**Background**

Homes with frequent power cuts need a light that works without electricity and looks good enough to leave out. We want a flat-wick oil lamp that burns kerosene, stands on a table or hangs on a wall, and has a reflector. It is a cheap everyday product, so cost matters in every piece.

**Goals**

- Burn for at least 10 hours at full flame on one filling, with the fuel level visible at a glance.
- Refill without tools through an opening of at least 20 mm.
- Give a steady, smoke-free flame across the whole wick.
- Take the wick from 3 mm below the burner's mouth to 10 mm above it within one turn of the control, and hold any setting.
- Let the user change wick and chimney without tools.
- Back the whole flame, about 30 mm high, with the reflector.

**Constraints**

- Volume: 100,000 a year.
- Size: at most 400 mm high, 130 mm wide and 160 mm deep. Mass: at most 0.7 kg empty.
- The wick is the common flat cotton one, 20 x 2 mm.
- The chimney is the common No. 14 glass: foot 48.8 to 50.0 mm across (49.4 nominal), largest width 84 mm, height 236 mm, 130 g. Its holder must carry the chimney's own weight in any position and release it at 15 N or less.
- Blown glass varies by about 1% in size.
- The lamp stands on a 15 degree slope, full or empty.
- It hangs from one nail with a head of up to 12 mm. The hanging parts carry four times the filled weight. The lamp must not swing round when the flame is adjusted.
- Hot glass stays at least 30 mm from the wall.
- The maker is a small tinware press shop that buys its glass and wicks. It has no foundry and no capacity for turned parts. Assembly is by hand with simple jigs.

## Design

### What the brief fixes

A 20 mm flat wick burns roughly 20 to 35 ml an hour. Ten hours at the upper figure need 350 ml, so I take a 0.45 l fount. The lamp weighs 0.59 kg empty. With 0.36 kg of kerosene it weighs 0.95 kg, or 9.3 N, and the hanging parts must carry 4 x 9.3 = 37 N.

The chimney takes 236 mm of the 400 mm allowed. Fount and burner must share the rest, so the burner sits low in the fount's neck.

### Layout: one lamp for table and wall

| Choice | Taken | Alternative, and why it loses |
|---|---|---|
| Fount | clear glass | Pressed tin hides the fuel level |
| Where it hangs | strap round a waist in the glass | Hanging by the neck collar puts the filled weight on 0.9 mm of thread overlap |
| Chimney holder | spring fingers | A rigid rim for a 50.0 mm foot leaves 1.2 mm of slack on a 48.8 mm one |
| Wick drive | two toothed wheels, 10 mm apart | One central wheel leaves 10 mm of wick undriven on each side; two leave 5 mm |
| Wall feet | splayed to 120 mm | Feet 50 mm apart let 0.6 N at the knob swing a nearly empty lamp |

The fount is 115 mm across and 94 mm high, with two bulges and a 101 mm waist. It stands on a ring of 44.5 mm radius.

### Joining sheet metal to uneven glass

A fine thread would jam or slip on blown glass. The neck has a round thread of 4 mm pitch, 43.4 mm over its crest, and the collar leaves 0.3 mm of radial play. One percent on that radius is 0.22 mm, so the collar still turns. A nitrile washer, squeezed from 1.5 to 1.2 mm, seals the glass rim.

The burner screws into the collar with a 3 mm pitch. Taking it out leaves a 26 mm filling hole.

### Moving a soft wick

The wick runs in a flat tube with a 21 x 2.4 mm bore. The wheels reach through two windows in the front wall and press the wick against the back wall. The teeth are drawn 0.90 to 1.05 mm into the wick. Play in shaft and tube takes up to about 0.3 mm of that, which leaves at least 0.6 mm.

The wick's face lies 3.5 mm from the shaft's axis, so a turn moves it about 2π x 3.5 = 22 mm. The 13 mm in the brief takes 0.6 of a turn. Friction holds the setting. There is no end stop, so the wick can be wound out and changed.

The shaft drops into open notches in the burner base, and the base cover closes them from above. The wheels, 0.8 mm thick in 1.3 mm windows, also stop the shaft from moving endwise.

### Feeding the flame

Air enters the basket by 36 slots, each 1.6 x 8.2 mm, about 450 mm² in all. It rises through a perforated plate into the dome, which steers it against both faces of the flame. The dome's slot is 8 mm wide and 28.5 mm long in the clear, so it passes each end of the wick by 4 mm. Six 5 mm holes in the skirt feed the space between dome and chimney.

The wick tube keys the plate, and two unequal pairs of tabs key the dome, so the slot can only lie along the wick.

### Holding the chimney

The basket is 0.25 mm brass, and twelve fingers are cut from its rim. Their waist is 48.4 mm across, so feet of 48.8 to 50.0 mm bend them by 0.2 to 0.8 mm. At an estimated 3.6 N/mm a finger and friction of 0.3, the nominal foot needs 12 x 3.6 x 0.5 x 0.3 = 6.5 N. That is for a straight pull. Held level, the chimney tips with 1.3 N x about 100 mm = 130 N mm, and friction on the smallest foot resists with only 2.6 x 24 = 62 N mm. What the fingers' spring adds has to be worked out, and their waist narrowed if it isn't enough. The air plate is 49.6 mm across and snaps in under the same waist, so the dome stays on when the chimney comes off.

### Hanging from one nail

The nail is 72 mm behind the centre of mass and 203 mm above the feet. At four times the weight the wall therefore pushes with 37 x 72 / 203 = 13 N. The worst bending is in the legs at the strap: (13 x 181 - 37 x 22) / 2 = 770 N mm a leg. A 2.5 mm wire has a section modulus of 1.53 mm³, which gives about 500 MPa. The feet stand 47.5 mm outside the legs and twist each by 13 / 2 x 47.5 = 310 N mm. That is 100 MPa of shear, and brings the whole to about 530 MPa. Hard-drawn spring wire yields near 1,200 MPa.

The legs are cranked into the waist, and the band holds them there. The glass rests on the band, and the band rests on the cranks. The feet reach 3 mm further back than the reflector, so they meet the wall first.

### Pieces and processes

At 100,000 a year, press tools pay for themselves. The shop has no capacity for turned parts.

| Piece | Material | Process | What it asks of the shape |
|---|---|---|---|
| Fount, chimney | glass | bought, blown | round forms, loose fits |
| Wick | cotton | bought | standard width |
| Neck washer | nitrile | die-cut | plain ring |
| Collar, burner base | DC01 steel 0.4, brass-plated | drawn, pierced; threads rolled | one thickness, coarse round threads |
| Base cover, dome | DC01 0.35, brass-plated | drawn, pierced | rounded corners, openings cut after drawing |
| Wick tube | DC01 0.35, brass-plated | blanked, folded on a mandrel, welded | seam at the back, away from the windows |
| Air plate | DC01 0.4, brass-plated | pierced and blanked in one stroke | 1.3 mm webs between holes |
| Air basket | C260 brass 0.25 | drawn, slotted, rim closed on a gauge | fingers cut after drawing |
| Star wheels, knob | C260 brass 0.8 | pierced and blanked | rounded teeth and lobes |
| Raiser shaft | C260 brass | cold-headed, pinched, riveted | no undercuts |
| Band | DC01 0.35, tinned | blanked, rolled | ribs that end before the legs |
| Reflector | DC01 0.35, tinned | drawn, slotted, rim curled | slots cut after drawing |
| Hanger | spring steel wire 2.5, blackened | bent on a wire former | open bends |

### Assembly without screws

1. Slide the wheels on the shaft, pinch it beside them and rivet on the knob.
2. Put the teeth into the tube's windows, lower both into the base and fold the tube's tabs.
3. Add the cover, then the basket, and fold the base's four tabs over the basket's floor.
4. Tab the dome to the air plate, snap both into the gallery and wind in the wick.
5. Slide the reflector down the hanger and spread the loop behind it.
6. Put the hanger against the fount. Wrap the band round both, pull its tongue tight and fold it back.
7. Add washer, collar, burner and chimney.

### Check against the brief

| Target | Verdict |
|---|---|
| 10 h a filling | To be tested; 450 / 35 = 12.9 h by estimate, if the wick lifts enough from a low level |
| Visible fuel | Met, clear glass |
| Opening 20 mm, no tools | Met, 26 mm |
| Steady, smoke-free flame | To be tested |
| Wick travel within a turn | Met, 0.6 turn |
| Holds any setting | To be tested |
| Wick and chimney changed without tools | Met |
| Reflector behind a 30 mm flame | Met; it reaches 45 mm above the dome |
| 400 x 130 x 160 mm | Met: 353 x 123 x 140 mm |
| 0.7 kg empty | Met, 0.59 kg |
| Chimney grip, 1.3 to 15 N | Open; 2.6 to 10 N by estimate in a straight pull, not shown with the lamp on its side |
| 15 degree slope | Met; tips at about 22 degrees empty |
| Nail head 12 mm | Met, loop 14 mm inside |
| Four times filled weight | Wire met, about 530 MPa; band's fold to be tested |
| No swinging when adjusted | To be tested; a foot lifts at 1.4 N, and turning the knob takes 0.9 N by estimate |
| Hot glass 30 mm from the wall | Met, 40 mm |
| Low cost | Not costed; pieces, plating and hand assembly have to be priced before release |

I accept these weak spots, save those for which I name a change, which stay open:

- The feet press on the wall with 3.3 N when the lamp is full, but with only 3.3 x 0.59 / 0.95 = 2.0 N when it is nearly empty. If they stood 50 mm apart, 2.0 x 25 / 87 = 0.6 N sideways at the knob would lift one, and a hand easily pushes harder. At 120 mm it takes 2.0 x 60 / 87 = 1.4 N, for 65 mm more wire. Winding the wick against an estimated 2 N needs 2 x 3.5 / 8 = 0.9 N at the knob's rim, but a careless hand can still lift a foot, and the brief allows no swinging. A larger knob, which turns with less force, has to be drawn and tried. Feet so wide also twist the legs and give by about 2 mm, which tilts the full lamp by less than a degree.
- An empty lamp must be held down while the chimney is pulled off, and so must a full one with a large foot.
- The band may see about 80 N, against roughly 100 N estimated for its fold. If the fold opens under the fourfold load, the tongue must be wider or thicker.
- The reflector's centre sits 15 mm below the flame's.
- A wick much thinner or thicker than 2 mm changes the teeth's grip.
- The vent and tube are open, so the lamp must stay upright. Knocked over while lit, it would spill kerosene at its own flame, so the burner needs a vent that shuts when the lamp tips, a washer between it and the collar, and a closer fit round the wick below the wheels. What a full lamp on its side still spills has to be tested, and whether the wick still runs freely; the valve adds to the cost.
- As the fount empties, the wick must lift fuel about 140 mm, and the flame may sink. If it does so within the 10 hours, the fount must become lower and wider.

Still open, and not yet in the model that follows:

- Fuel kept in when the lamp falls: no release without it.
- A larger knob, so that setting the flame doesn't swing the lamp.
- The chimney's hold with the lamp on its side: to be worked out, and the fingers' waist narrowed if it isn't enough.

design.py (build123d, millimetres) builds the pieces and their assembly, and ends with product, the parts list, where each made piece names the folder of its shop programs.

FILE: design.py
"""Wall-or-table kerosene lamp No. 14 with a flat-wick burner, a glass chimney and a reflector."""
from math import acos, asin, atan2, cos, degrees, hypot, radians, sin

from build123d import *


# Profiles are (radius, height) along one face of a wall; the wall lies to the left of them.
HEAVY, LIGHT, THIN, PLATE = 0.4, 0.35, 0.25, 0.8  # gauges of strip
CORNER, TAB_BEND = 1.2, 0.3  # radius of drawn corners; inside radius of folded tabs
TAB_HOLE_L, TAB_HOLE_IN, TAB_PLAY = 0.9, 0.3, 0.3  # holes for the tabs of a round rim

# Fount and neck washer
WAIST_R, NECK_R, NECK_TOP = 50.5, 20.5, 93.9
FOUNT = [(0, 1.5), (32, 1.5), (38, 0), (46.5, 0), (62, 15), (WAIST_R, 26.5), (WAIST_R, 41.5), (56.2, 48),
         (54.5, 61.5), (NECK_R, 75), (NECK_R, NECK_TOP)]
FOUNT_RADII = [10, 10, 5, 11, 2, 2, 6, 14, 4]
FOUNT_WALL = 3.5  # wall and hollowed foot
WASHER_D, WASHER_BORE, WASHER_T, WASHER_SQUEEZE = 2 * NECK_R, 30, 1.5, 0.3  # the collar's socket centres it

# The heights of collar, base, cover, tube, shaft and basket count from the burner's seat on the collar
SEAT = NECK_TOP + WASHER_T - WASHER_SQUEEZE + HEAVY

# Round right-hand threads: collar on the glass neck, and the burner's shank in the collar
RUN_OUT, THREAD_START = 1.2, 210
NECK_PITCH, NECK_DEPTH, NECK_PLAY, NECK_THREAD = 4, 1.2, 0.3, (-9.2, -1.8)
SHANK_R, SHANK_PITCH, SHANK_DEPTH, SHANK_PLAY, SHANK_THREAD = 12.8, 3, 0.8, 0.2, (-7.6, -1.4)

# Collar
SKIRT_R = NECK_R + NECK_DEPTH + NECK_PLAY + HEAVY
SOCKET_R, SOCKET_H = SHANK_R + SHANK_DEPTH + SHANK_PLAY, 8.2
COLLAR_BEAD_R, COLLAR_H = 24.3, 12.8
COLLAR = [(23, -COLLAR_H), (COLLAR_BEAD_R, -COLLAR_H), (COLLAR_BEAD_R, -10.8), (SKIRT_R, -9.8), (SKIRT_R, 0),
          (SOCKET_R, 0), (SOCKET_R, -SOCKET_H)]
COLLAR_RADII = [1, 1, 0.8, CORNER, CORNER]

# Burner base and cover: the basket's floor lies on both, and four tabs of the base are folded in over it
BASE_R, GROOVE_R, RIM = 17, 16.4, 8
FLOOR = -9
BASE = [(0, FLOOR), (SHANK_R, FLOOR), (SHANK_R, 0), (BASE_R, 0), (BASE_R, 3.6), (GROOVE_R, 4.8), (GROOVE_R, 6.2),
        (BASE_R, 7.4), (BASE_R, RIM)]
BASE_TABS, BASE_TAB_L, BASE_TAB_BEND = (4.5, 4.5), 2, 0.2
COVER_R = GROOVE_R - HEAVY - 0.2
COVER = [(COVER_R, HEAVY), (COVER_R, RIM), (0, RIM)]
VENT_D, VENT_AT = 1.5, (0, 7)  # lets air into the fount

# Wick, and the tube that fits a standard 20 mm flat wick
WICK_W, WICK_T, WICK_PROUD = 20, 2, 3
WICK_TAIL_Z, WICK_TAIL_Y, WICK_SAG_R = 12.5, -45, 26
BORE_W, BORE_T = WICK_W + 1, WICK_T + 0.4
WICK_Y = (BORE_T - WICK_T) / 2  # the wheels press the wick against the tube's back wall
TUBE_W, TUBE_T, TUBE_BEND, TUBE_SEAM = BORE_W + 2 * LIGHT, BORE_T + 2 * LIGHT, 0.4, 0.1
TUBE_FOOT, TUBE_TOP, TUBE_TAB_W, TUBE_TAB_L = FLOOR + HEAVY, 45, 14, 1.5
WINDOW_W, WINDOW_H = 1.3, 10  # for the wheels, whose end play they limit
COVER_HOLE, PLATE_HOLE = (TUBE_W + 0.2, TUBE_T + 0.2), (TUBE_W + 0.5, TUBE_T + 0.5)  # for the tube
# Hole in the base's floor: the tube stands round it, clear of its bore, and each tab fills a bay in its side
FLOOR_HOLE, TAB_BAYS, FLOOR_CORNER = (BORE_W + 0.2, BORE_T + 0.2), (TUBE_TAB_W + 0.2, TUBE_T + 0.3), 0.15

# Wick raiser
SHAFT_D, SHAFT_Z, SHAFT_END, KNOB_X = 2.5, 2.6, 22, -36
NOTCH_W, CLEAR_NOTCH_W = SHAFT_D + 0.2, SHAFT_D + 0.4
WHEEL_R, WHEEL_X, BITE = 4.5, 5, 1  # the play of shaft and tube comes off the bite
WHEEL_TEETH, TOOTH_TIP, TOOTH_ROOT, TOOTH_CORNER = 12, WHEEL_R + 0.5, 3.2, 0.3  # tip before rounding
# The wheels slide on; the shaft is then pinched flat on both sides of each, and swells into its two keyways
WHEEL_BORE, KEY_SPAN, KEY_W, KEY_CORNER = SHAFT_D + 0.1, 3.2, 0.9, 0.2
PINCH_W, PINCH_T, PINCH_L = 3.6, 1.5, 1.2
SHAFT_Y = WICK_Y - (WICK_T / 2 + WHEEL_R - BITE)
KNOB_LOBES, LOBE_TIP, LOBE_ROOT, LOBE_CORNER = 14, 8.4, 7.7, 1.5
SHOULDER_D, SHOULDER_L = 3.6, 1
SQUARE, RIVET_D, RIVET_H = 1.7, 3, 0.6  # the knob sits on a square, under a riveted head

# Air basket with its gallery, whose spring fingers are set 0.5 inside the 49.4 mm foot of a No. 14 chimney
FOOT_R, FINGER_SET = 24.7, 0.5
LEDGE, GALLERY_R, BASKET_BEND = 20.5, 26, 0.9
BASKET_BORE_R = 13  # in its floor, which the base's tabs pass through and key
CONE_FOOT, CONE_TOP = (18.4, RIM), (21.8, LEDGE)
FINGER_WAIST, FINGER_TIP = (FOOT_R - FINGER_SET + THIN - 0.1, 27.5), (27, 32)
BASKET = [(BASKET_BORE_R, RIM), CONE_FOOT, CONE_TOP, (GALLERY_R, LEDGE), (GALLERY_R, 22.5), FINGER_WAIST, FINGER_TIP]
SLOTS, SLOT_W, SLOT_H, SLOT_Z = 36, 1.6, 8.2, 13.5
FINGERS, GAP_START, GAP_ROOT_R, GAP_CORNER = 12, 4, 22, 1.2
GAP = [(2.5, 19), (2.5, 26.5), (1.4, 27.8), (1.4, 30.8), (3, 32.6)]  # half width and height between two fingers

# Air plate and dome: the plate's rim snaps in under the fingers' waist, and the chimney stands on it
AIR_PLATE_R, AIR_HOLE_D, AIR_HOLE_PITCH, AIR_FIELD_R = FOOT_R + 0.1, 2.5, 3.8, 16.5
DOME_R, DOME_H, DOME_CROWN_R = 19.5, 35, 17.5
FLAME_SLOT_W, FLAME_SLOT_DEPTH, FLAME_SLOT_CORNER = 8, 5.5, 3
DOME_HOLES, DOME_HOLE_D, DOME_HOLE_Z, DOME_HOLE_START = 6, 5, 5, 45
DOME_TABS, DOME_TAB_L = (5, 3.5), 1.5  # unequal, so that the flame slot only fits along the wick
PLATE_Z = SEAT + LEDGE + THIN
DOME_Z = PLATE_Z + HEAVY

# Chimney
CHIMNEY = [(FOOT_R, 0), (FOOT_R, 19), (47.5, 54.5), (18, 136), (15.7, 236.5)]
CHIMNEY_RADII, CHIMNEY_WALL, CHIMNEY_LIP = [12, 50, 140], 1.5, 0.6

# Hanger of hard-drawn spring wire: the upper part leans back, and its heights count from the top of the kink
WIRE_D, WIRE_BEND, LEAN = 2.5, 5, 7
LEG_X, LEG_Y, KINK_Y, KINK_Z = 12.5, 55.8, 59.5, 91
# Each leg is cranked into the waist, hooks under the band and bears on the widest part of both bulges
CRANK_Y, HEEL_Y = 52.5, 57.2
CRANK = [(HEEL_Y, 8), (HEEL_Y, 21), (CRANK_Y, 26), (CRANK_Y, 42), (LEG_Y, 48.2)]
# The feet reach the wall and are splayed, so that the filled lamp hangs plumb and swings back if turned
FOOT_X, FOOT = 60, [(82.5, 12.5), (68, 14)]
LEG = [*((FOOT_X, y, z) for y, z in FOOT), *((LEG_X, y, z) for y, z in [*CRANK, (LEG_Y, 67)]), (11, 55, 79)]
UPPER = Plane((0, KINK_Y, KINK_Z), (1, 0, 0), (0, -cos(radians(LEAN)), sin(radians(LEAN))))
KINK_X, THROAT_X, THROAT_H = 10, 6, 106.5
LOOP_R, LOOP_FLARE = 8.3, 12

# Band: a strap round the waist and both legs of the hanger
BAND_W, BAND_Z = 13, 34
RIBS, RIB_PITCH, RIB_H, RIB_R = 3, 4.2, 0.6, 2.4
# Its tongue comes out through a slot in its other end, is pulled tight on the glass at hand and folded back
TONGUE_W, TONGUE_ROOT, TONGUE_TAIL, LAYER = 8, 7, 8, LIGHT + 0.05
BUCKLE_SLOT, BUCKLE_X, BUCKLE_BAR = (2, TONGUE_W + 0.4), -1.1, 4
BAND_GRIP = 0.1  # by which it is drawn into the waist and the legs
BAND_R = WAIST_R - BAND_GRIP

# Reflector: it wedges on the spreading legs, under the loop; its heights count back from its face
REFLECTOR_R, REFLECTOR_DEPTH, REFLECTOR_H, WIRE_DEPTH = 46.5, 15, 60.5, 7.8
REFLECTOR_CURL, WIRE_SLOT_W = 1.5, WIRE_D + 0.1
REFLECTOR = [(0, 2.2), (18, 2.2), (36, 0.8), (37.5, 1.6), (41, 0), (45.8, 0), (45.8, 2.4), (REFLECTOR_R, 3.4),
             (REFLECTOR_R, REFLECTOR_DEPTH), (REFLECTOR_R - REFLECTOR_CURL, REFLECTOR_DEPTH)]
REFLECTOR_RADII = [200, CORNER, CORNER, 1.5, 1.5, CORNER, CORNER, 1]


def polar(r, angle):
    return r * cos(radians(angle)), r * sin(radians(angle))


def wall(profile, t, radius=CORNER):
    """Section of a wall of even thickness, to the left of its profile."""
    with BuildSketch() as section:
        with BuildLine():
            FilletPolyline(profile, radius=radius)
            offset(amount=t, side=Side.LEFT)
        make_face()
    return section.sketch


def shell(profile, t, radius=CORNER):
    """A round wall of even thickness."""
    with BuildPart() as part:
        with BuildSketch(Plane.XZ):
            add(wall(profile, t, radius))
        revolve(axis=Axis.Z)
    return part.part


def thread(r, span, pitch, depth):
    """A cylinder with a round thread that runs out at both ends: a ridge, or a groove if depth is negative."""
    low, high = span
    steps = round(10 * (high - low) / pitch)
    with BuildPart() as part:
        for z in (low + (high - low) * k / steps for k in range(steps + 1)):
            rise = depth / 2 * min(1, (z - low) / RUN_OUT, (high - z) / RUN_OUT)
            with BuildSketch(Plane.XY.offset(z)), Locations(polar(abs(rise), THREAD_START + 360 * z / pitch)):
                Circle(r + rise)
        loft()
    return part.part


def ring(outer, inner, span):
    with BuildPart() as part:
        with BuildSketch(Plane.XY.offset(span[0])):
            Circle(outer)
            Circle(inner, mode=Mode.SUBTRACT)
        extrude(amount=span[1] - span[0])
    return part.part


def rolled(plain, r, span, pitch, depth):
    """The pressing with a thread rolled into its wall of outside radius r."""
    with BuildPart() as part:
        add(plain)
        add(ring(r + 1, r - 1, span), mode=Mode.SUBTRACT)
        add(thread(r, span, pitch, depth) - thread(r - HEAVY, span, pitch, depth))
    return part.part


def radial(count, start, r):
    """Upright planes round the axis at radius r, each facing outward."""
    return [Plane.YZ.rotated((0, 0, start + 360 * k / count)).offset(r) for k in range(count)]


def notches(width, way):
    """Cutter for two round-ended notches that take the shaft, open upward (1) or downward (-1)."""
    with BuildPart() as part:
        with BuildSketch(Plane.YZ):
            SlotCenterPoint((SHAFT_Y, SHAFT_Z + 5 * way), (SHAFT_Y, SHAFT_Z), width)
        extrude(amount=GALLERY_R, both=True)
    return part.part


def tabs(profile, t, radius, widths):
    """Four tabs folded in from a round rim: a pair along x and a pair along y, of these widths."""
    with BuildPart() as part:
        add(shell(profile, t, radius + t))
        with BuildSketch():
            for turn, width in zip((0, 90), widths):
                Rectangle(2 * GALLERY_R, width, rotation=turn)
        extrude(amount=LEDGE, both=True, mode=Mode.INTERSECT)
    return part.part


def tab_holes(r, widths):
    """Holes for such tabs, on a rim of outside radius r."""
    with BuildSketch() as holes:
        for turn, width in zip((0, 90), widths):
            with PolarLocations(r - TAB_HOLE_IN, 2, turn):
                Rectangle(TAB_HOLE_L, width + TAB_PLAY)
    return holes.sketch


def make_fount():
    span = (SEAT + NECK_THREAD[0], SEAT + NECK_THREAD[1])
    with BuildPart() as part:
        add(shell(FOUNT, FOUNT_WALL, FOUNT_RADII))
        add(ring(NECK_R + 1, NECK_R - FOUNT_WALL - 1, span), mode=Mode.SUBTRACT)
        add(Pos(Z=SEAT) * thread(NECK_R, NECK_THREAD, NECK_PITCH, NECK_DEPTH))
        with Locations((0, 0, NECK_TOP)):
            Hole(NECK_R - FOUNT_WALL, 15)
    return part.part


def make_neck_washer():
    return ring(WASHER_D / 2, WASHER_BORE / 2, (0, WASHER_T))


def make_collar():
    plain = shell(COLLAR, HEAVY, COLLAR_RADII)
    skirted = rolled(plain, SKIRT_R, NECK_THREAD, NECK_PITCH, -NECK_DEPTH)
    return rolled(skirted, SOCKET_R + HEAVY, SHANK_THREAD, SHANK_PITCH, -SHANK_DEPTH)


def base_cup(profile):
    """The base without its thread and tabs."""
    with BuildPart() as part:
        add(shell(profile, HEAVY))
        add(notches(NOTCH_W, 1), mode=Mode.SUBTRACT)
        with BuildSketch(Plane.XY.offset(FLOOR)) as hole:
            Rectangle(*FLOOR_HOLE)
            Rectangle(*TAB_BAYS)
            fillet(hole.vertices(), FLOOR_CORNER)
            with Locations(VENT_AT):
                Circle(VENT_D / 2)
        extrude(amount=HEAVY, mode=Mode.SUBTRACT)
    return part.part


def base_tabs():
    top = RIM + THIN + HEAVY
    tab = [(BASE_R, RIM), (BASE_R, top), (BASE_R - HEAVY - BASE_TAB_L, top)]
    return tabs(tab, HEAVY, BASE_TAB_BEND, BASE_TABS)


def make_burner_base():
    with BuildPart() as part:
        add(rolled(base_cup(BASE), SHANK_R, SHANK_THREAD, SHANK_PITCH, SHANK_DEPTH))
        add(base_tabs())
    return part.part


def make_base_cover():
    with BuildPart() as part:
        add(shell(COVER, LIGHT))
        add(notches(CLEAR_NOTCH_W, -1), mode=Mode.SUBTRACT)
        with BuildSketch(Plane.XY.offset(RIM)):
            RectangleRounded(*COVER_HOLE, TUBE_BEND + LIGHT)
            with Locations(VENT_AT):
                Circle(VENT_D / 2)
        extrude(amount=-LIGHT, mode=Mode.SUBTRACT)
    return part.part


def make_wick_tube():
    tab = [(TUBE_T / 2 + TUBE_TAB_L, FLOOR), (TUBE_T / 2, FLOOR), (TUBE_T / 2, TUBE_FOOT)]
    with BuildPart() as part:
        with BuildSketch(Plane.YZ):  # tabs, folded out under the base's floor
            add(wall(tab, LIGHT, TAB_BEND))
            mirror(about=Plane.YZ)
        extrude(amount=TUBE_TAB_W / 2, both=True)
        with BuildSketch(Plane.XY.offset(TUBE_FOOT)):
            RectangleRounded(TUBE_W, TUBE_T, TUBE_BEND + LIGHT)
            RectangleRounded(BORE_W, BORE_T, TUBE_BEND, mode=Mode.SUBTRACT)
        extrude(amount=TUBE_TOP - TUBE_FOOT)
        with BuildSketch(), Locations((0, TUBE_T)):  # welded butt seam in the back wall
            Rectangle(TUBE_SEAM, 2 * TUBE_T)
        extrude(amount=TUBE_TOP, both=True, mode=Mode.SUBTRACT)
        with BuildSketch(Plane.XZ), Locations((-WHEEL_X, SHAFT_Z), (WHEEL_X, SHAFT_Z)):
            SlotOverall(WINDOW_H, WINDOW_W, rotation=90)
        extrude(amount=TUBE_T, mode=Mode.SUBTRACT)
    return part.part


def make_wick():
    tip = SEAT + TUBE_TOP + WICK_PROUD
    with BuildPart() as part:
        with BuildLine(Plane.YZ):
            FilletPolyline((0, tip), (0, WICK_TAIL_Z), (WICK_TAIL_Y, WICK_TAIL_Z), radius=WICK_SAG_R)
        with BuildSketch(Plane.XY.offset(tip)):
            RectangleRounded(WICK_W, WICK_T, 0.6)
        sweep()
    return part.part


def wheel_bore():
    with BuildSketch() as bore:
        Circle(WHEEL_BORE / 2)
        RectangleRounded(KEY_SPAN, KEY_W, KEY_CORNER)
    return bore.sketch


def riveted_shaft():
    """The shaft before it is pinched; along z, from the knob's inner face."""
    with BuildPart() as part:
        with BuildSketch():
            Circle(SHAFT_D / 2)
        extrude(amount=SHAFT_END - KNOB_X)
        chamfer(part.edges().sort_by(Axis.Z)[-1], 0.2)
        with BuildSketch():
            Circle(SHOULDER_D / 2)
        extrude(amount=SHOULDER_L)
        with BuildSketch():
            Rectangle(SQUARE, SQUARE)
        extrude(amount=-PLATE)
        with BuildSketch(Plane.XY.offset(-PLATE)):
            Circle(RIVET_D / 2)
        extrude(amount=-RIVET_H)
        fillet(part.edges().sort_by(Axis.Z)[0], 0.4)
    return part.part


def make_raiser_shaft():
    seats = [Plane.XY.offset(x - KNOB_X) for x in (-WHEEL_X, WHEEL_X)]
    with BuildPart() as part:
        add(riveted_shaft())
        with Locations(seats):
            Cylinder(SHAFT_D, PLATE + 2 * PINCH_L, mode=Mode.SUBTRACT)
        with BuildSketch(*(seat.offset(z) for seat in seats for z in (-PLATE / 2 - PINCH_L, PLATE / 2))):
            SlotOverall(PINCH_W, PINCH_T)
        extrude(amount=PINCH_L)
        with BuildSketch(*seats):
            add(wheel_bore())
        extrude(amount=PLATE / 2, both=True)
    return part.part


def star(points, tip, root):
    return [polar(root if k % 2 else tip, 180 * k / points) for k in range(2 * points)]


def make_star_wheel():
    with BuildPart() as part:
        with BuildSketch() as face:
            Polygon(*star(WHEEL_TEETH, TOOTH_TIP, TOOTH_ROOT), align=None)
            fillet(face.vertices(), TOOTH_CORNER)
            add(wheel_bore(), mode=Mode.SUBTRACT)
        extrude(amount=PLATE / 2, both=True)
    return part.part


def make_knob():
    with BuildPart() as part:
        with BuildSketch() as face:
            Polygon(*star(KNOB_LOBES, LOBE_TIP, LOBE_ROOT), align=None)
            fillet(face.vertices(), LOBE_CORNER)
            Rectangle(SQUARE, SQUARE, mode=Mode.SUBTRACT)
        extrude(amount=-PLATE)
    return part.part


def gap_outline():
    return [*GAP, *((-u, z) for u, z in GAP[::-1])]


def basket_cup(profile):
    """The basket with its air slots, before the fingers are cut."""
    with BuildPart() as part:
        add(shell(profile, THIN, BASKET_BEND))
        with BuildSketch(Plane.XY.offset(RIM)):
            add(tab_holes(BASE_R, BASE_TABS))
        extrude(amount=THIN, mode=Mode.SUBTRACT)
        with BuildSketch(*radial(SLOTS, 0, CONE_FOOT[0])), Locations((0, SLOT_Z)):
            SlotOverall(SLOT_H, SLOT_W, rotation=90)
        extrude(amount=4, mode=Mode.SUBTRACT)
    return part.part


def make_air_basket():
    with BuildPart() as part:
        add(basket_cup(BASKET))
        with BuildSketch(*radial(FINGERS, GAP_START, GAP_ROOT_R)) as gap:
            Polygon(*gap_outline(), align=None)
            fillet(gap.vertices().filter_by_position(Axis.Y, GAP[1][1], GAP[3][1]), GAP_CORNER)
        extrude(amount=6, mode=Mode.SUBTRACT)
    return part.part


def air_holes():
    field = HexLocations(AIR_HOLE_PITCH / 2, 13, 13).local_locations
    spots = [(place.position.X, place.position.Y) for place in field]
    return [(x, y) for x, y in spots if hypot(x, y) < AIR_FIELD_R
            and (abs(y) > TUBE_T / 2 + AIR_HOLE_D or abs(x) > TUBE_W / 2 + AIR_HOLE_D)]


def make_air_plate():
    with BuildPart() as part:
        with BuildSketch():
            Circle(AIR_PLATE_R)
            RectangleRounded(*PLATE_HOLE, TUBE_BEND + LIGHT, mode=Mode.SUBTRACT)
            with Locations(air_holes()):
                Circle(AIR_HOLE_D / 2, mode=Mode.SUBTRACT)
            add(tab_holes(DOME_R, DOME_TABS), mode=Mode.SUBTRACT)
        extrude(amount=HEAVY)
    return part.part


def make_dome():
    tab = [(DOME_R - LIGHT - DOME_TAB_L, -HEAVY - LIGHT), (DOME_R, -HEAVY - LIGHT), (DOME_R, 0)]
    with BuildPart() as part:
        add(shell([(DOME_R, 0), (DOME_R, DOME_H), (0, DOME_H)], LIGHT, DOME_CROWN_R))
        add(tabs(tab, LIGHT, TAB_BEND, DOME_TABS))  # folded in under the air plate
        with BuildSketch(Plane.YZ), Locations((0, DOME_H)):
            RectangleRounded(FLAME_SLOT_W, 2 * FLAME_SLOT_DEPTH, FLAME_SLOT_CORNER)
        extrude(amount=DOME_R, both=True, mode=Mode.SUBTRACT)
        with BuildSketch(*radial(DOME_HOLES, DOME_HOLE_START, DOME_R)), Locations((0, DOME_HOLE_Z)):
            Circle(DOME_HOLE_D / 2)
        extrude(amount=-2, mode=Mode.SUBTRACT)
    return part.part


def make_chimney():
    with BuildPart() as part:
        add(shell(CHIMNEY, CHIMNEY_WALL, CHIMNEY_RADII))
        fillet(part.faces().sort_by(Axis.Z)[-1].edges().filter_by(GeomType.CIRCLE), CHIMNEY_LIP)  # fire-polished
    return part.part

def hanger_path(loop_r=LOOP_R, flare=LOOP_FLARE, rise=None):
    """The wire's centre line, from one foot over the loop to the other; the loop flares from its throat."""
    side, drop = polar(loop_r, flare)
    rise = rise or (side - THROAT_X) * cos(radians(flare)) / sin(radians(flare))
    upper = [(KINK_X, 0), (THROAT_X, THROAT_H), (side, THROAT_H + rise), (0, THROAT_H + rise + drop + loop_r)]
    *leg, top = [*map(Vector, LEG), *map(UPPER.from_local_coords, upper)]
    other = [Vector(-p.X, p.Y, p.Z) for p in leg[::-1]]
    with BuildLine() as path:
        FilletPolyline(leg, radius=WIRE_BEND)
        ThreePointArc(leg[-1], top, other[0])
        FilletPolyline(other, radius=WIRE_BEND)
    return path.wire()


def make_hanger(path=None):
    path = path or hanger_path()
    with BuildPart() as part:
        with BuildSketch(Plane(path @ 0, z_dir=path % 0)):
            Circle(WIRE_D / 2)
        sweep(path=path)
    return part.part

def band_leaves():
    """Direction, in degrees from +x, at which the band leaves the waist for a leg."""
    y = CRANK_Y - BAND_GRIP
    return degrees(atan2(y, LEG_X) - acos((BAND_R - WIRE_D / 2) / hypot(LEG_X, y)))


def band_path():
    """The band's centre line: from its slotted end behind one leg, round the waist and behind the other to the tongue."""
    r, leaves = BAND_R + LIGHT / 2, band_leaves()
    tilt = degrees(asin(LAYER / 2 / LEG_X))  # the slotted end lies one layer outside the tongue
    with BuildLine() as path:
        CenterArc((0, 0), r, 180 - leaves, 180 + 2 * leaves)
        for x, start, run in ((LEG_X, leaves, -TONGUE_ROOT), (-LEG_X, 180 - leaves, BUCKLE_BAR)):
            bend = CenterArc((x, CRANK_Y - BAND_GRIP), (WIRE_D + LIGHT) / 2, start, 90 + tilt - start)
            Line(polar(r, start), bend @ 0)
            PolarLine(bend @ 1, LEG_X + run, direction=bend % 1)
    return path.wire()


def strip(path, width):
    with BuildPart() as part:
        with BuildSketch(Plane(path @ 0, x_dir=(0, 0, 1), z_dir=path % 0)):
            Rectangle(width, LIGHT)
        sweep(path=path)
    return part.part


def band_strap(folded=True):
    """The band without its ribs."""
    path = band_path()
    with BuildLine() as tongue:
        hook = 0 if folded else radians(180) * LAYER + TONGUE_TAIL
        run = PolarLine(path @ 1, TONGUE_ROOT + hook, direction=path % 1)
        if folded:
            fold = JernArc(run @ 1, run % 1, LAYER, -180)
            PolarLine(fold @ 1, TONGUE_TAIL, direction=fold % 1)
    with BuildPart() as part:
        add(strip(path, BAND_W))
        with BuildSketch(Plane.XZ), Locations((BUCKLE_X, 0)):
            Rectangle(*BUCKLE_SLOT)
        extrude(amount=-2 * WAIST_R, mode=Mode.SUBTRACT)
        add(strip(tongue.wire(), TONGUE_W))
    return part.part


def make_band():
    leaves = band_leaves()
    rows = [(0, 0, RIB_PITCH * (k - (RIBS - 1) / 2)) for k in range(RIBS)]
    rib_centre = BAND_R + RIB_H - RIB_R
    with BuildPart() as part:
        with Locations(rows):
            Torus(rib_centre + LIGHT, RIB_R)
        with BuildSketch():  # the ribs run out where the band leaves the waist
            Circle(BAND_R)
            Polygon(polar(BAND_R, leaves), (0, BAND_R / sin(radians(leaves))), polar(BAND_R, 180 - leaves), align=None)
        extrude(amount=BAND_W, both=True, mode=Mode.SUBTRACT)
        add(band_strap())
        with Locations(rows):
            Torus(rib_centre, RIB_R, mode=Mode.SUBTRACT)
    return part.part


def wire_slots():
    """Half length of the slot at the bottom and at the top of the reflector's rim."""
    taper = (KINK_X - THROAT_X) / THROAT_H
    return [KINK_X - taper * (REFLECTOR_H + way * (REFLECTOR_R - 1)) + WIRE_D / 2 + 0.05 for way in (-1, 1)]


def make_reflector(profile=REFLECTOR, radii=REFLECTOR_RADII):
    with BuildPart() as part:
        add(shell(profile, LIGHT, radii))
        for way, half in zip((-1, 1), wire_slots()):
            with BuildSketch(Plane.XZ), Locations((0, WIRE_DEPTH)):
                SlotOverall(2 * half, WIRE_SLOT_W)
            extrude(amount=way * (REFLECTOR_R + 1), mode=Mode.SUBTRACT)
    return part.part


if __name__ == "__main__":
    seat = Pos(Z=SEAT)
    raiser = Pos(0, SHAFT_Y, SEAT + SHAFT_Z) * Rot(Y=90)
    wheel = make_star_wheel()
    assembly = Compound(children=[
        Location() * make_fount(),  # Fount-1
        Pos(Z=NECK_TOP - WASHER_SQUEEZE) * make_neck_washer(),  # Neck washer-1
        seat * make_collar(),  # Collar-1
        seat * make_burner_base(),  # Burner base-1
        seat * make_wick_tube(),  # Wick tube-1
        raiser * Pos(Z=KNOB_X) * make_raiser_shaft(),  # Raiser shaft-1
        *[raiser * Pos(Z=x) * wheel for x in (-WHEEL_X, WHEEL_X)],  # Star wheel
        raiser * Pos(Z=KNOB_X) * make_knob(),  # Knob-1
        seat * make_base_cover(),  # Base cover-1
        seat * make_air_basket(),  # Air basket-1
        Pos(Z=PLATE_Z) * make_air_plate(),  # Air plate-1
        Pos(Z=DOME_Z) * make_dome(),  # Dome-1
        Pos(Y=WICK_Y) * make_wick(),  # Wick-1
        Pos(Z=DOME_Z) * make_chimney(),  # Chimney-1
        Pos(Z=BAND_Z) * make_band(),  # Band-1
        Location() * make_hanger(),  # Hanger-1
        UPPER.location * Pos(0, REFLECTOR_H, WIRE_DEPTH) * Rot(X=180) * make_reflector(),  # Reflector-1
    ])

    plated = {"material": "steel DC01", "finish": "brass"}
    tinned = {"material": "steel DC01", "finish": "tin"}  # tinplate
    brass = {"material": "brass C260", "finish": "brass"}
    glass = {"material": "glass", "finish": "clear"}
    axis = {"at": [0, 0, SEAT], "axis": [0, 0, 1]}
    up = [0, 0, 1]
    wheels = ["Star wheel-1", "Star wheel-2"]
    product = {
        "name": "Kerosene wall and table lamp No. 14",
        "yearly": 100000,
        "pieces": {
            "Fount": {"bought": "glass lamp fount 0.45 l with threaded neck", **glass, "grams": 335},
            "Chimney": {"bought": "heat-resistant glass lamp chimney No. 14", **glass, "grams": 130},
            "Wick": {"bought": "flat woven cotton wick 20 x 2", "material": "fabric", "finish": "#d9c7a0 fabric", "grams": 3},
            "Neck washer": {"folder": "neck_washer", "material": "rubber NBR", "finish": "black rubber"},
            "Collar": {"folder": "collar", **plated},
            "Burner base": {"folder": "burner_base", **plated, "set": True},
            "Wick tube": {"folder": "wick_tube", **plated, "set": True},
            "Base cover": {"folder": "base_cover", **plated},
            "Air basket": {"folder": "air_basket", **brass, "flexible": True},
            "Air plate": {"folder": "air_plate", **plated},
            "Dome": {"folder": "dome", **plated, "set": True},
            "Raiser shaft": {"folder": "raiser_shaft", **brass, "set": True},
            "Star wheel": {"folder": "star_wheel", **brass},
            "Knob": {"folder": "knob", **brass},
            "Band": {"folder": "band", **tinned, "flexible": True, "set": True},
            "Reflector": {"folder": "reflector", **tinned},
            "Hanger": {"folder": "hanger", "material": "spring steel", "finish": "blackened steel", "set": True},
        },
        "bodies": {
            "fount": ["Fount-1", "Neck washer-1", "Band-1", "Hanger-1", "Reflector-1"],
            "collar": ["Collar-1"],
            "burner": ["Burner base-1", "Wick tube-1", "Base cover-1", "Air basket-1"],
            "cap": ["Air plate-1", "Dome-1"],
            "raiser": ["Raiser shaft-1", "Knob-1", *wheels],
            "wick": ["Wick-1"],
            "chimney": ["Chimney-1"],
        },
        "joins": [
            ["Raiser shaft-1", "Knob-1", "stake"],
            *[["Raiser shaft-1", wheel, "stake"] for wheel in wheels],
            ["Wick tube-1", "Burner base-1", "stake"],
            ["Burner base-1", "Air basket-1", "stake"],  # this shuts the cover in, and the tube keys it
            ["Dome-1", "Air plate-1", "stake"],
            ["Hanger-1", "Reflector-1", "stake"],  # wedged on the legs, and kept there by the spread loop
            ["Band-1", "Hanger-1", "clamp"],  # the strap is drawn tighter than what it grips, and buckled
            ["Band-1", "Fount-1", "clamp"],
        ],
        "joints": [
            {"name": "collar", "type": "screw", "on": "fount", "moves": "collar", **axis, "pitch": NECK_PITCH,
             "range": [0, 720], "comes_out": True},
            {"name": "burner", "type": "screw", "on": "collar", "moves": "burner", **axis, "pitch": SHANK_PITCH,
             "range": [0, 810], "comes_out": True},
            {"name": "knob", "type": "hinge", "on": "burner", "moves": "raiser", "at": [0, SHAFT_Y, SEAT + SHAFT_Z],
             "axis": [1, 0, 0], "range": [-100, 650], "holds_by": ["Star wheel-1", "Wick-1"]},
            {"name": "wick", "type": "slide", "on": "burner", "moves": "wick", **axis, "range": [-6.5, 40],
             "holds_by": ["Star wheel-1", "Wick-1"]},
            {"name": "chimney", "type": "slide", "on": "burner", "moves": "chimney", **axis, "range": [0, 45],
             "comes_out": True, "holds_by": ["Air basket-1", "Chimney-1"]},
            # The cap lies on the ledge, and comes off only with a pull that takes its rim past the fingers' waist
            {"name": "cap", "type": "slide", "on": "burner", "moves": "cap", **axis, "range": [0, 26],
             "comes_out": True, "lifts_off": True, "holds_by": ["Air basket-1", "Air plate-1"], "after": {"chimney": 45}},
        ],
        "couples": [{"follows": "wick", "drive": "knob", "between": ["Wick-1", "Star wheel-1"], "friction": True}],
        "order": [
            {"put": ["Fount-1"]},
            {"group": "hanger", "steps": [
                {"put": ["Hanger-1"]},
                {"put": ["Reflector-1"], "from": list(UPPER.y_dir), "travel": 125}]},
            {"put": ["@hanger"], "from": [0, 1, 0], "travel": 30},
            {"put": ["Band-1"], "in_place": "wound"},
            {"put": ["Neck washer-1"], "from": up, "travel": 10},
            {"put": ["Collar-1"], "from": up, "travel": 14, "lead": NECK_PITCH, "at": axis["at"]},
            {"group": "raiser", "steps": [
                {"put": ["Raiser shaft-1"]},
                {"put": ["Star wheel-1"], "from": [1, 0, 0], "travel": 30},
                {"put": ["Star wheel-2"], "from": [1, 0, 0], "travel": 20},
                {"put": ["Knob-1"], "from": [-1, 0, 0], "travel": 5}]},
            {"group": "feed", "steps": [
                {"put": ["Wick tube-1"]},
                {"put": ["@raiser"], "from": [0, -1, 0], "travel": 12}]},
            {"group": "cap", "steps": [
                {"put": ["Air plate-1"]},
                {"put": ["Dome-1"], "from": up, "travel": 5}]},
            {"group": "burner", "steps": [
                {"put": ["Burner base-1"]},
                {"put": ["@feed"], "from": up, "travel": 22},
                {"put": ["Base cover-1"], "from": up, "travel": 48},
                {"put": ["Air basket-1"], "from": up, "travel": 45},
                {"put": ["@cap"], "from": up, "travel": 30},
                {"put": ["Wick-1"], "in_place": "threaded"}]},
            {"put": ["@burner"], "from": up, "travel": 12, "lead": SHANK_PITCH, "at": axis["at"]},
            {"put": ["Chimney-1"], "from": up, "travel": 45},
        ],
        "carries": [{"on": ["Fount-1"], "newtons": 4}],  # the kerosene
        "spec": {
            "size": [123, 140, 353], "grams": 590, "watts": 250,
            "hot": {"Dome-1": 250, "Wick-1": 250, "Burner base-1": 65},
            "work": [{"drive": "knob", "by": "finger", "out": "wick", "travel": 46, "newtons": 2}],
            # The nail carries four times the filled weight, and pulls the loop back against the feet's push on the wall
            "loads": [{"on": "Hanger-1", "newtons": 39, "way": [0, 0.34, 0.94], "at": list(hanger_path() @ 0.5)}],
            "flows": [{"of": "air", "bar": 0, "in": [0, 19.7, SEAT + SLOT_Z], "out": [0, 0, 340], "bore": 1.2}],
        },
        "show": [
            {"move": {"chimney": 45}, "seconds": 1},
            {"move": {"knob": 120}, "seconds": 1},
            {"light": True, "seconds": 0.5},
            {"move": {"chimney": 0}, "seconds": 1},
            {"move": {"knob": -80}, "seconds": 1.5},
            {"move": {"knob": 0}, "seconds": 1},
        ],
    }
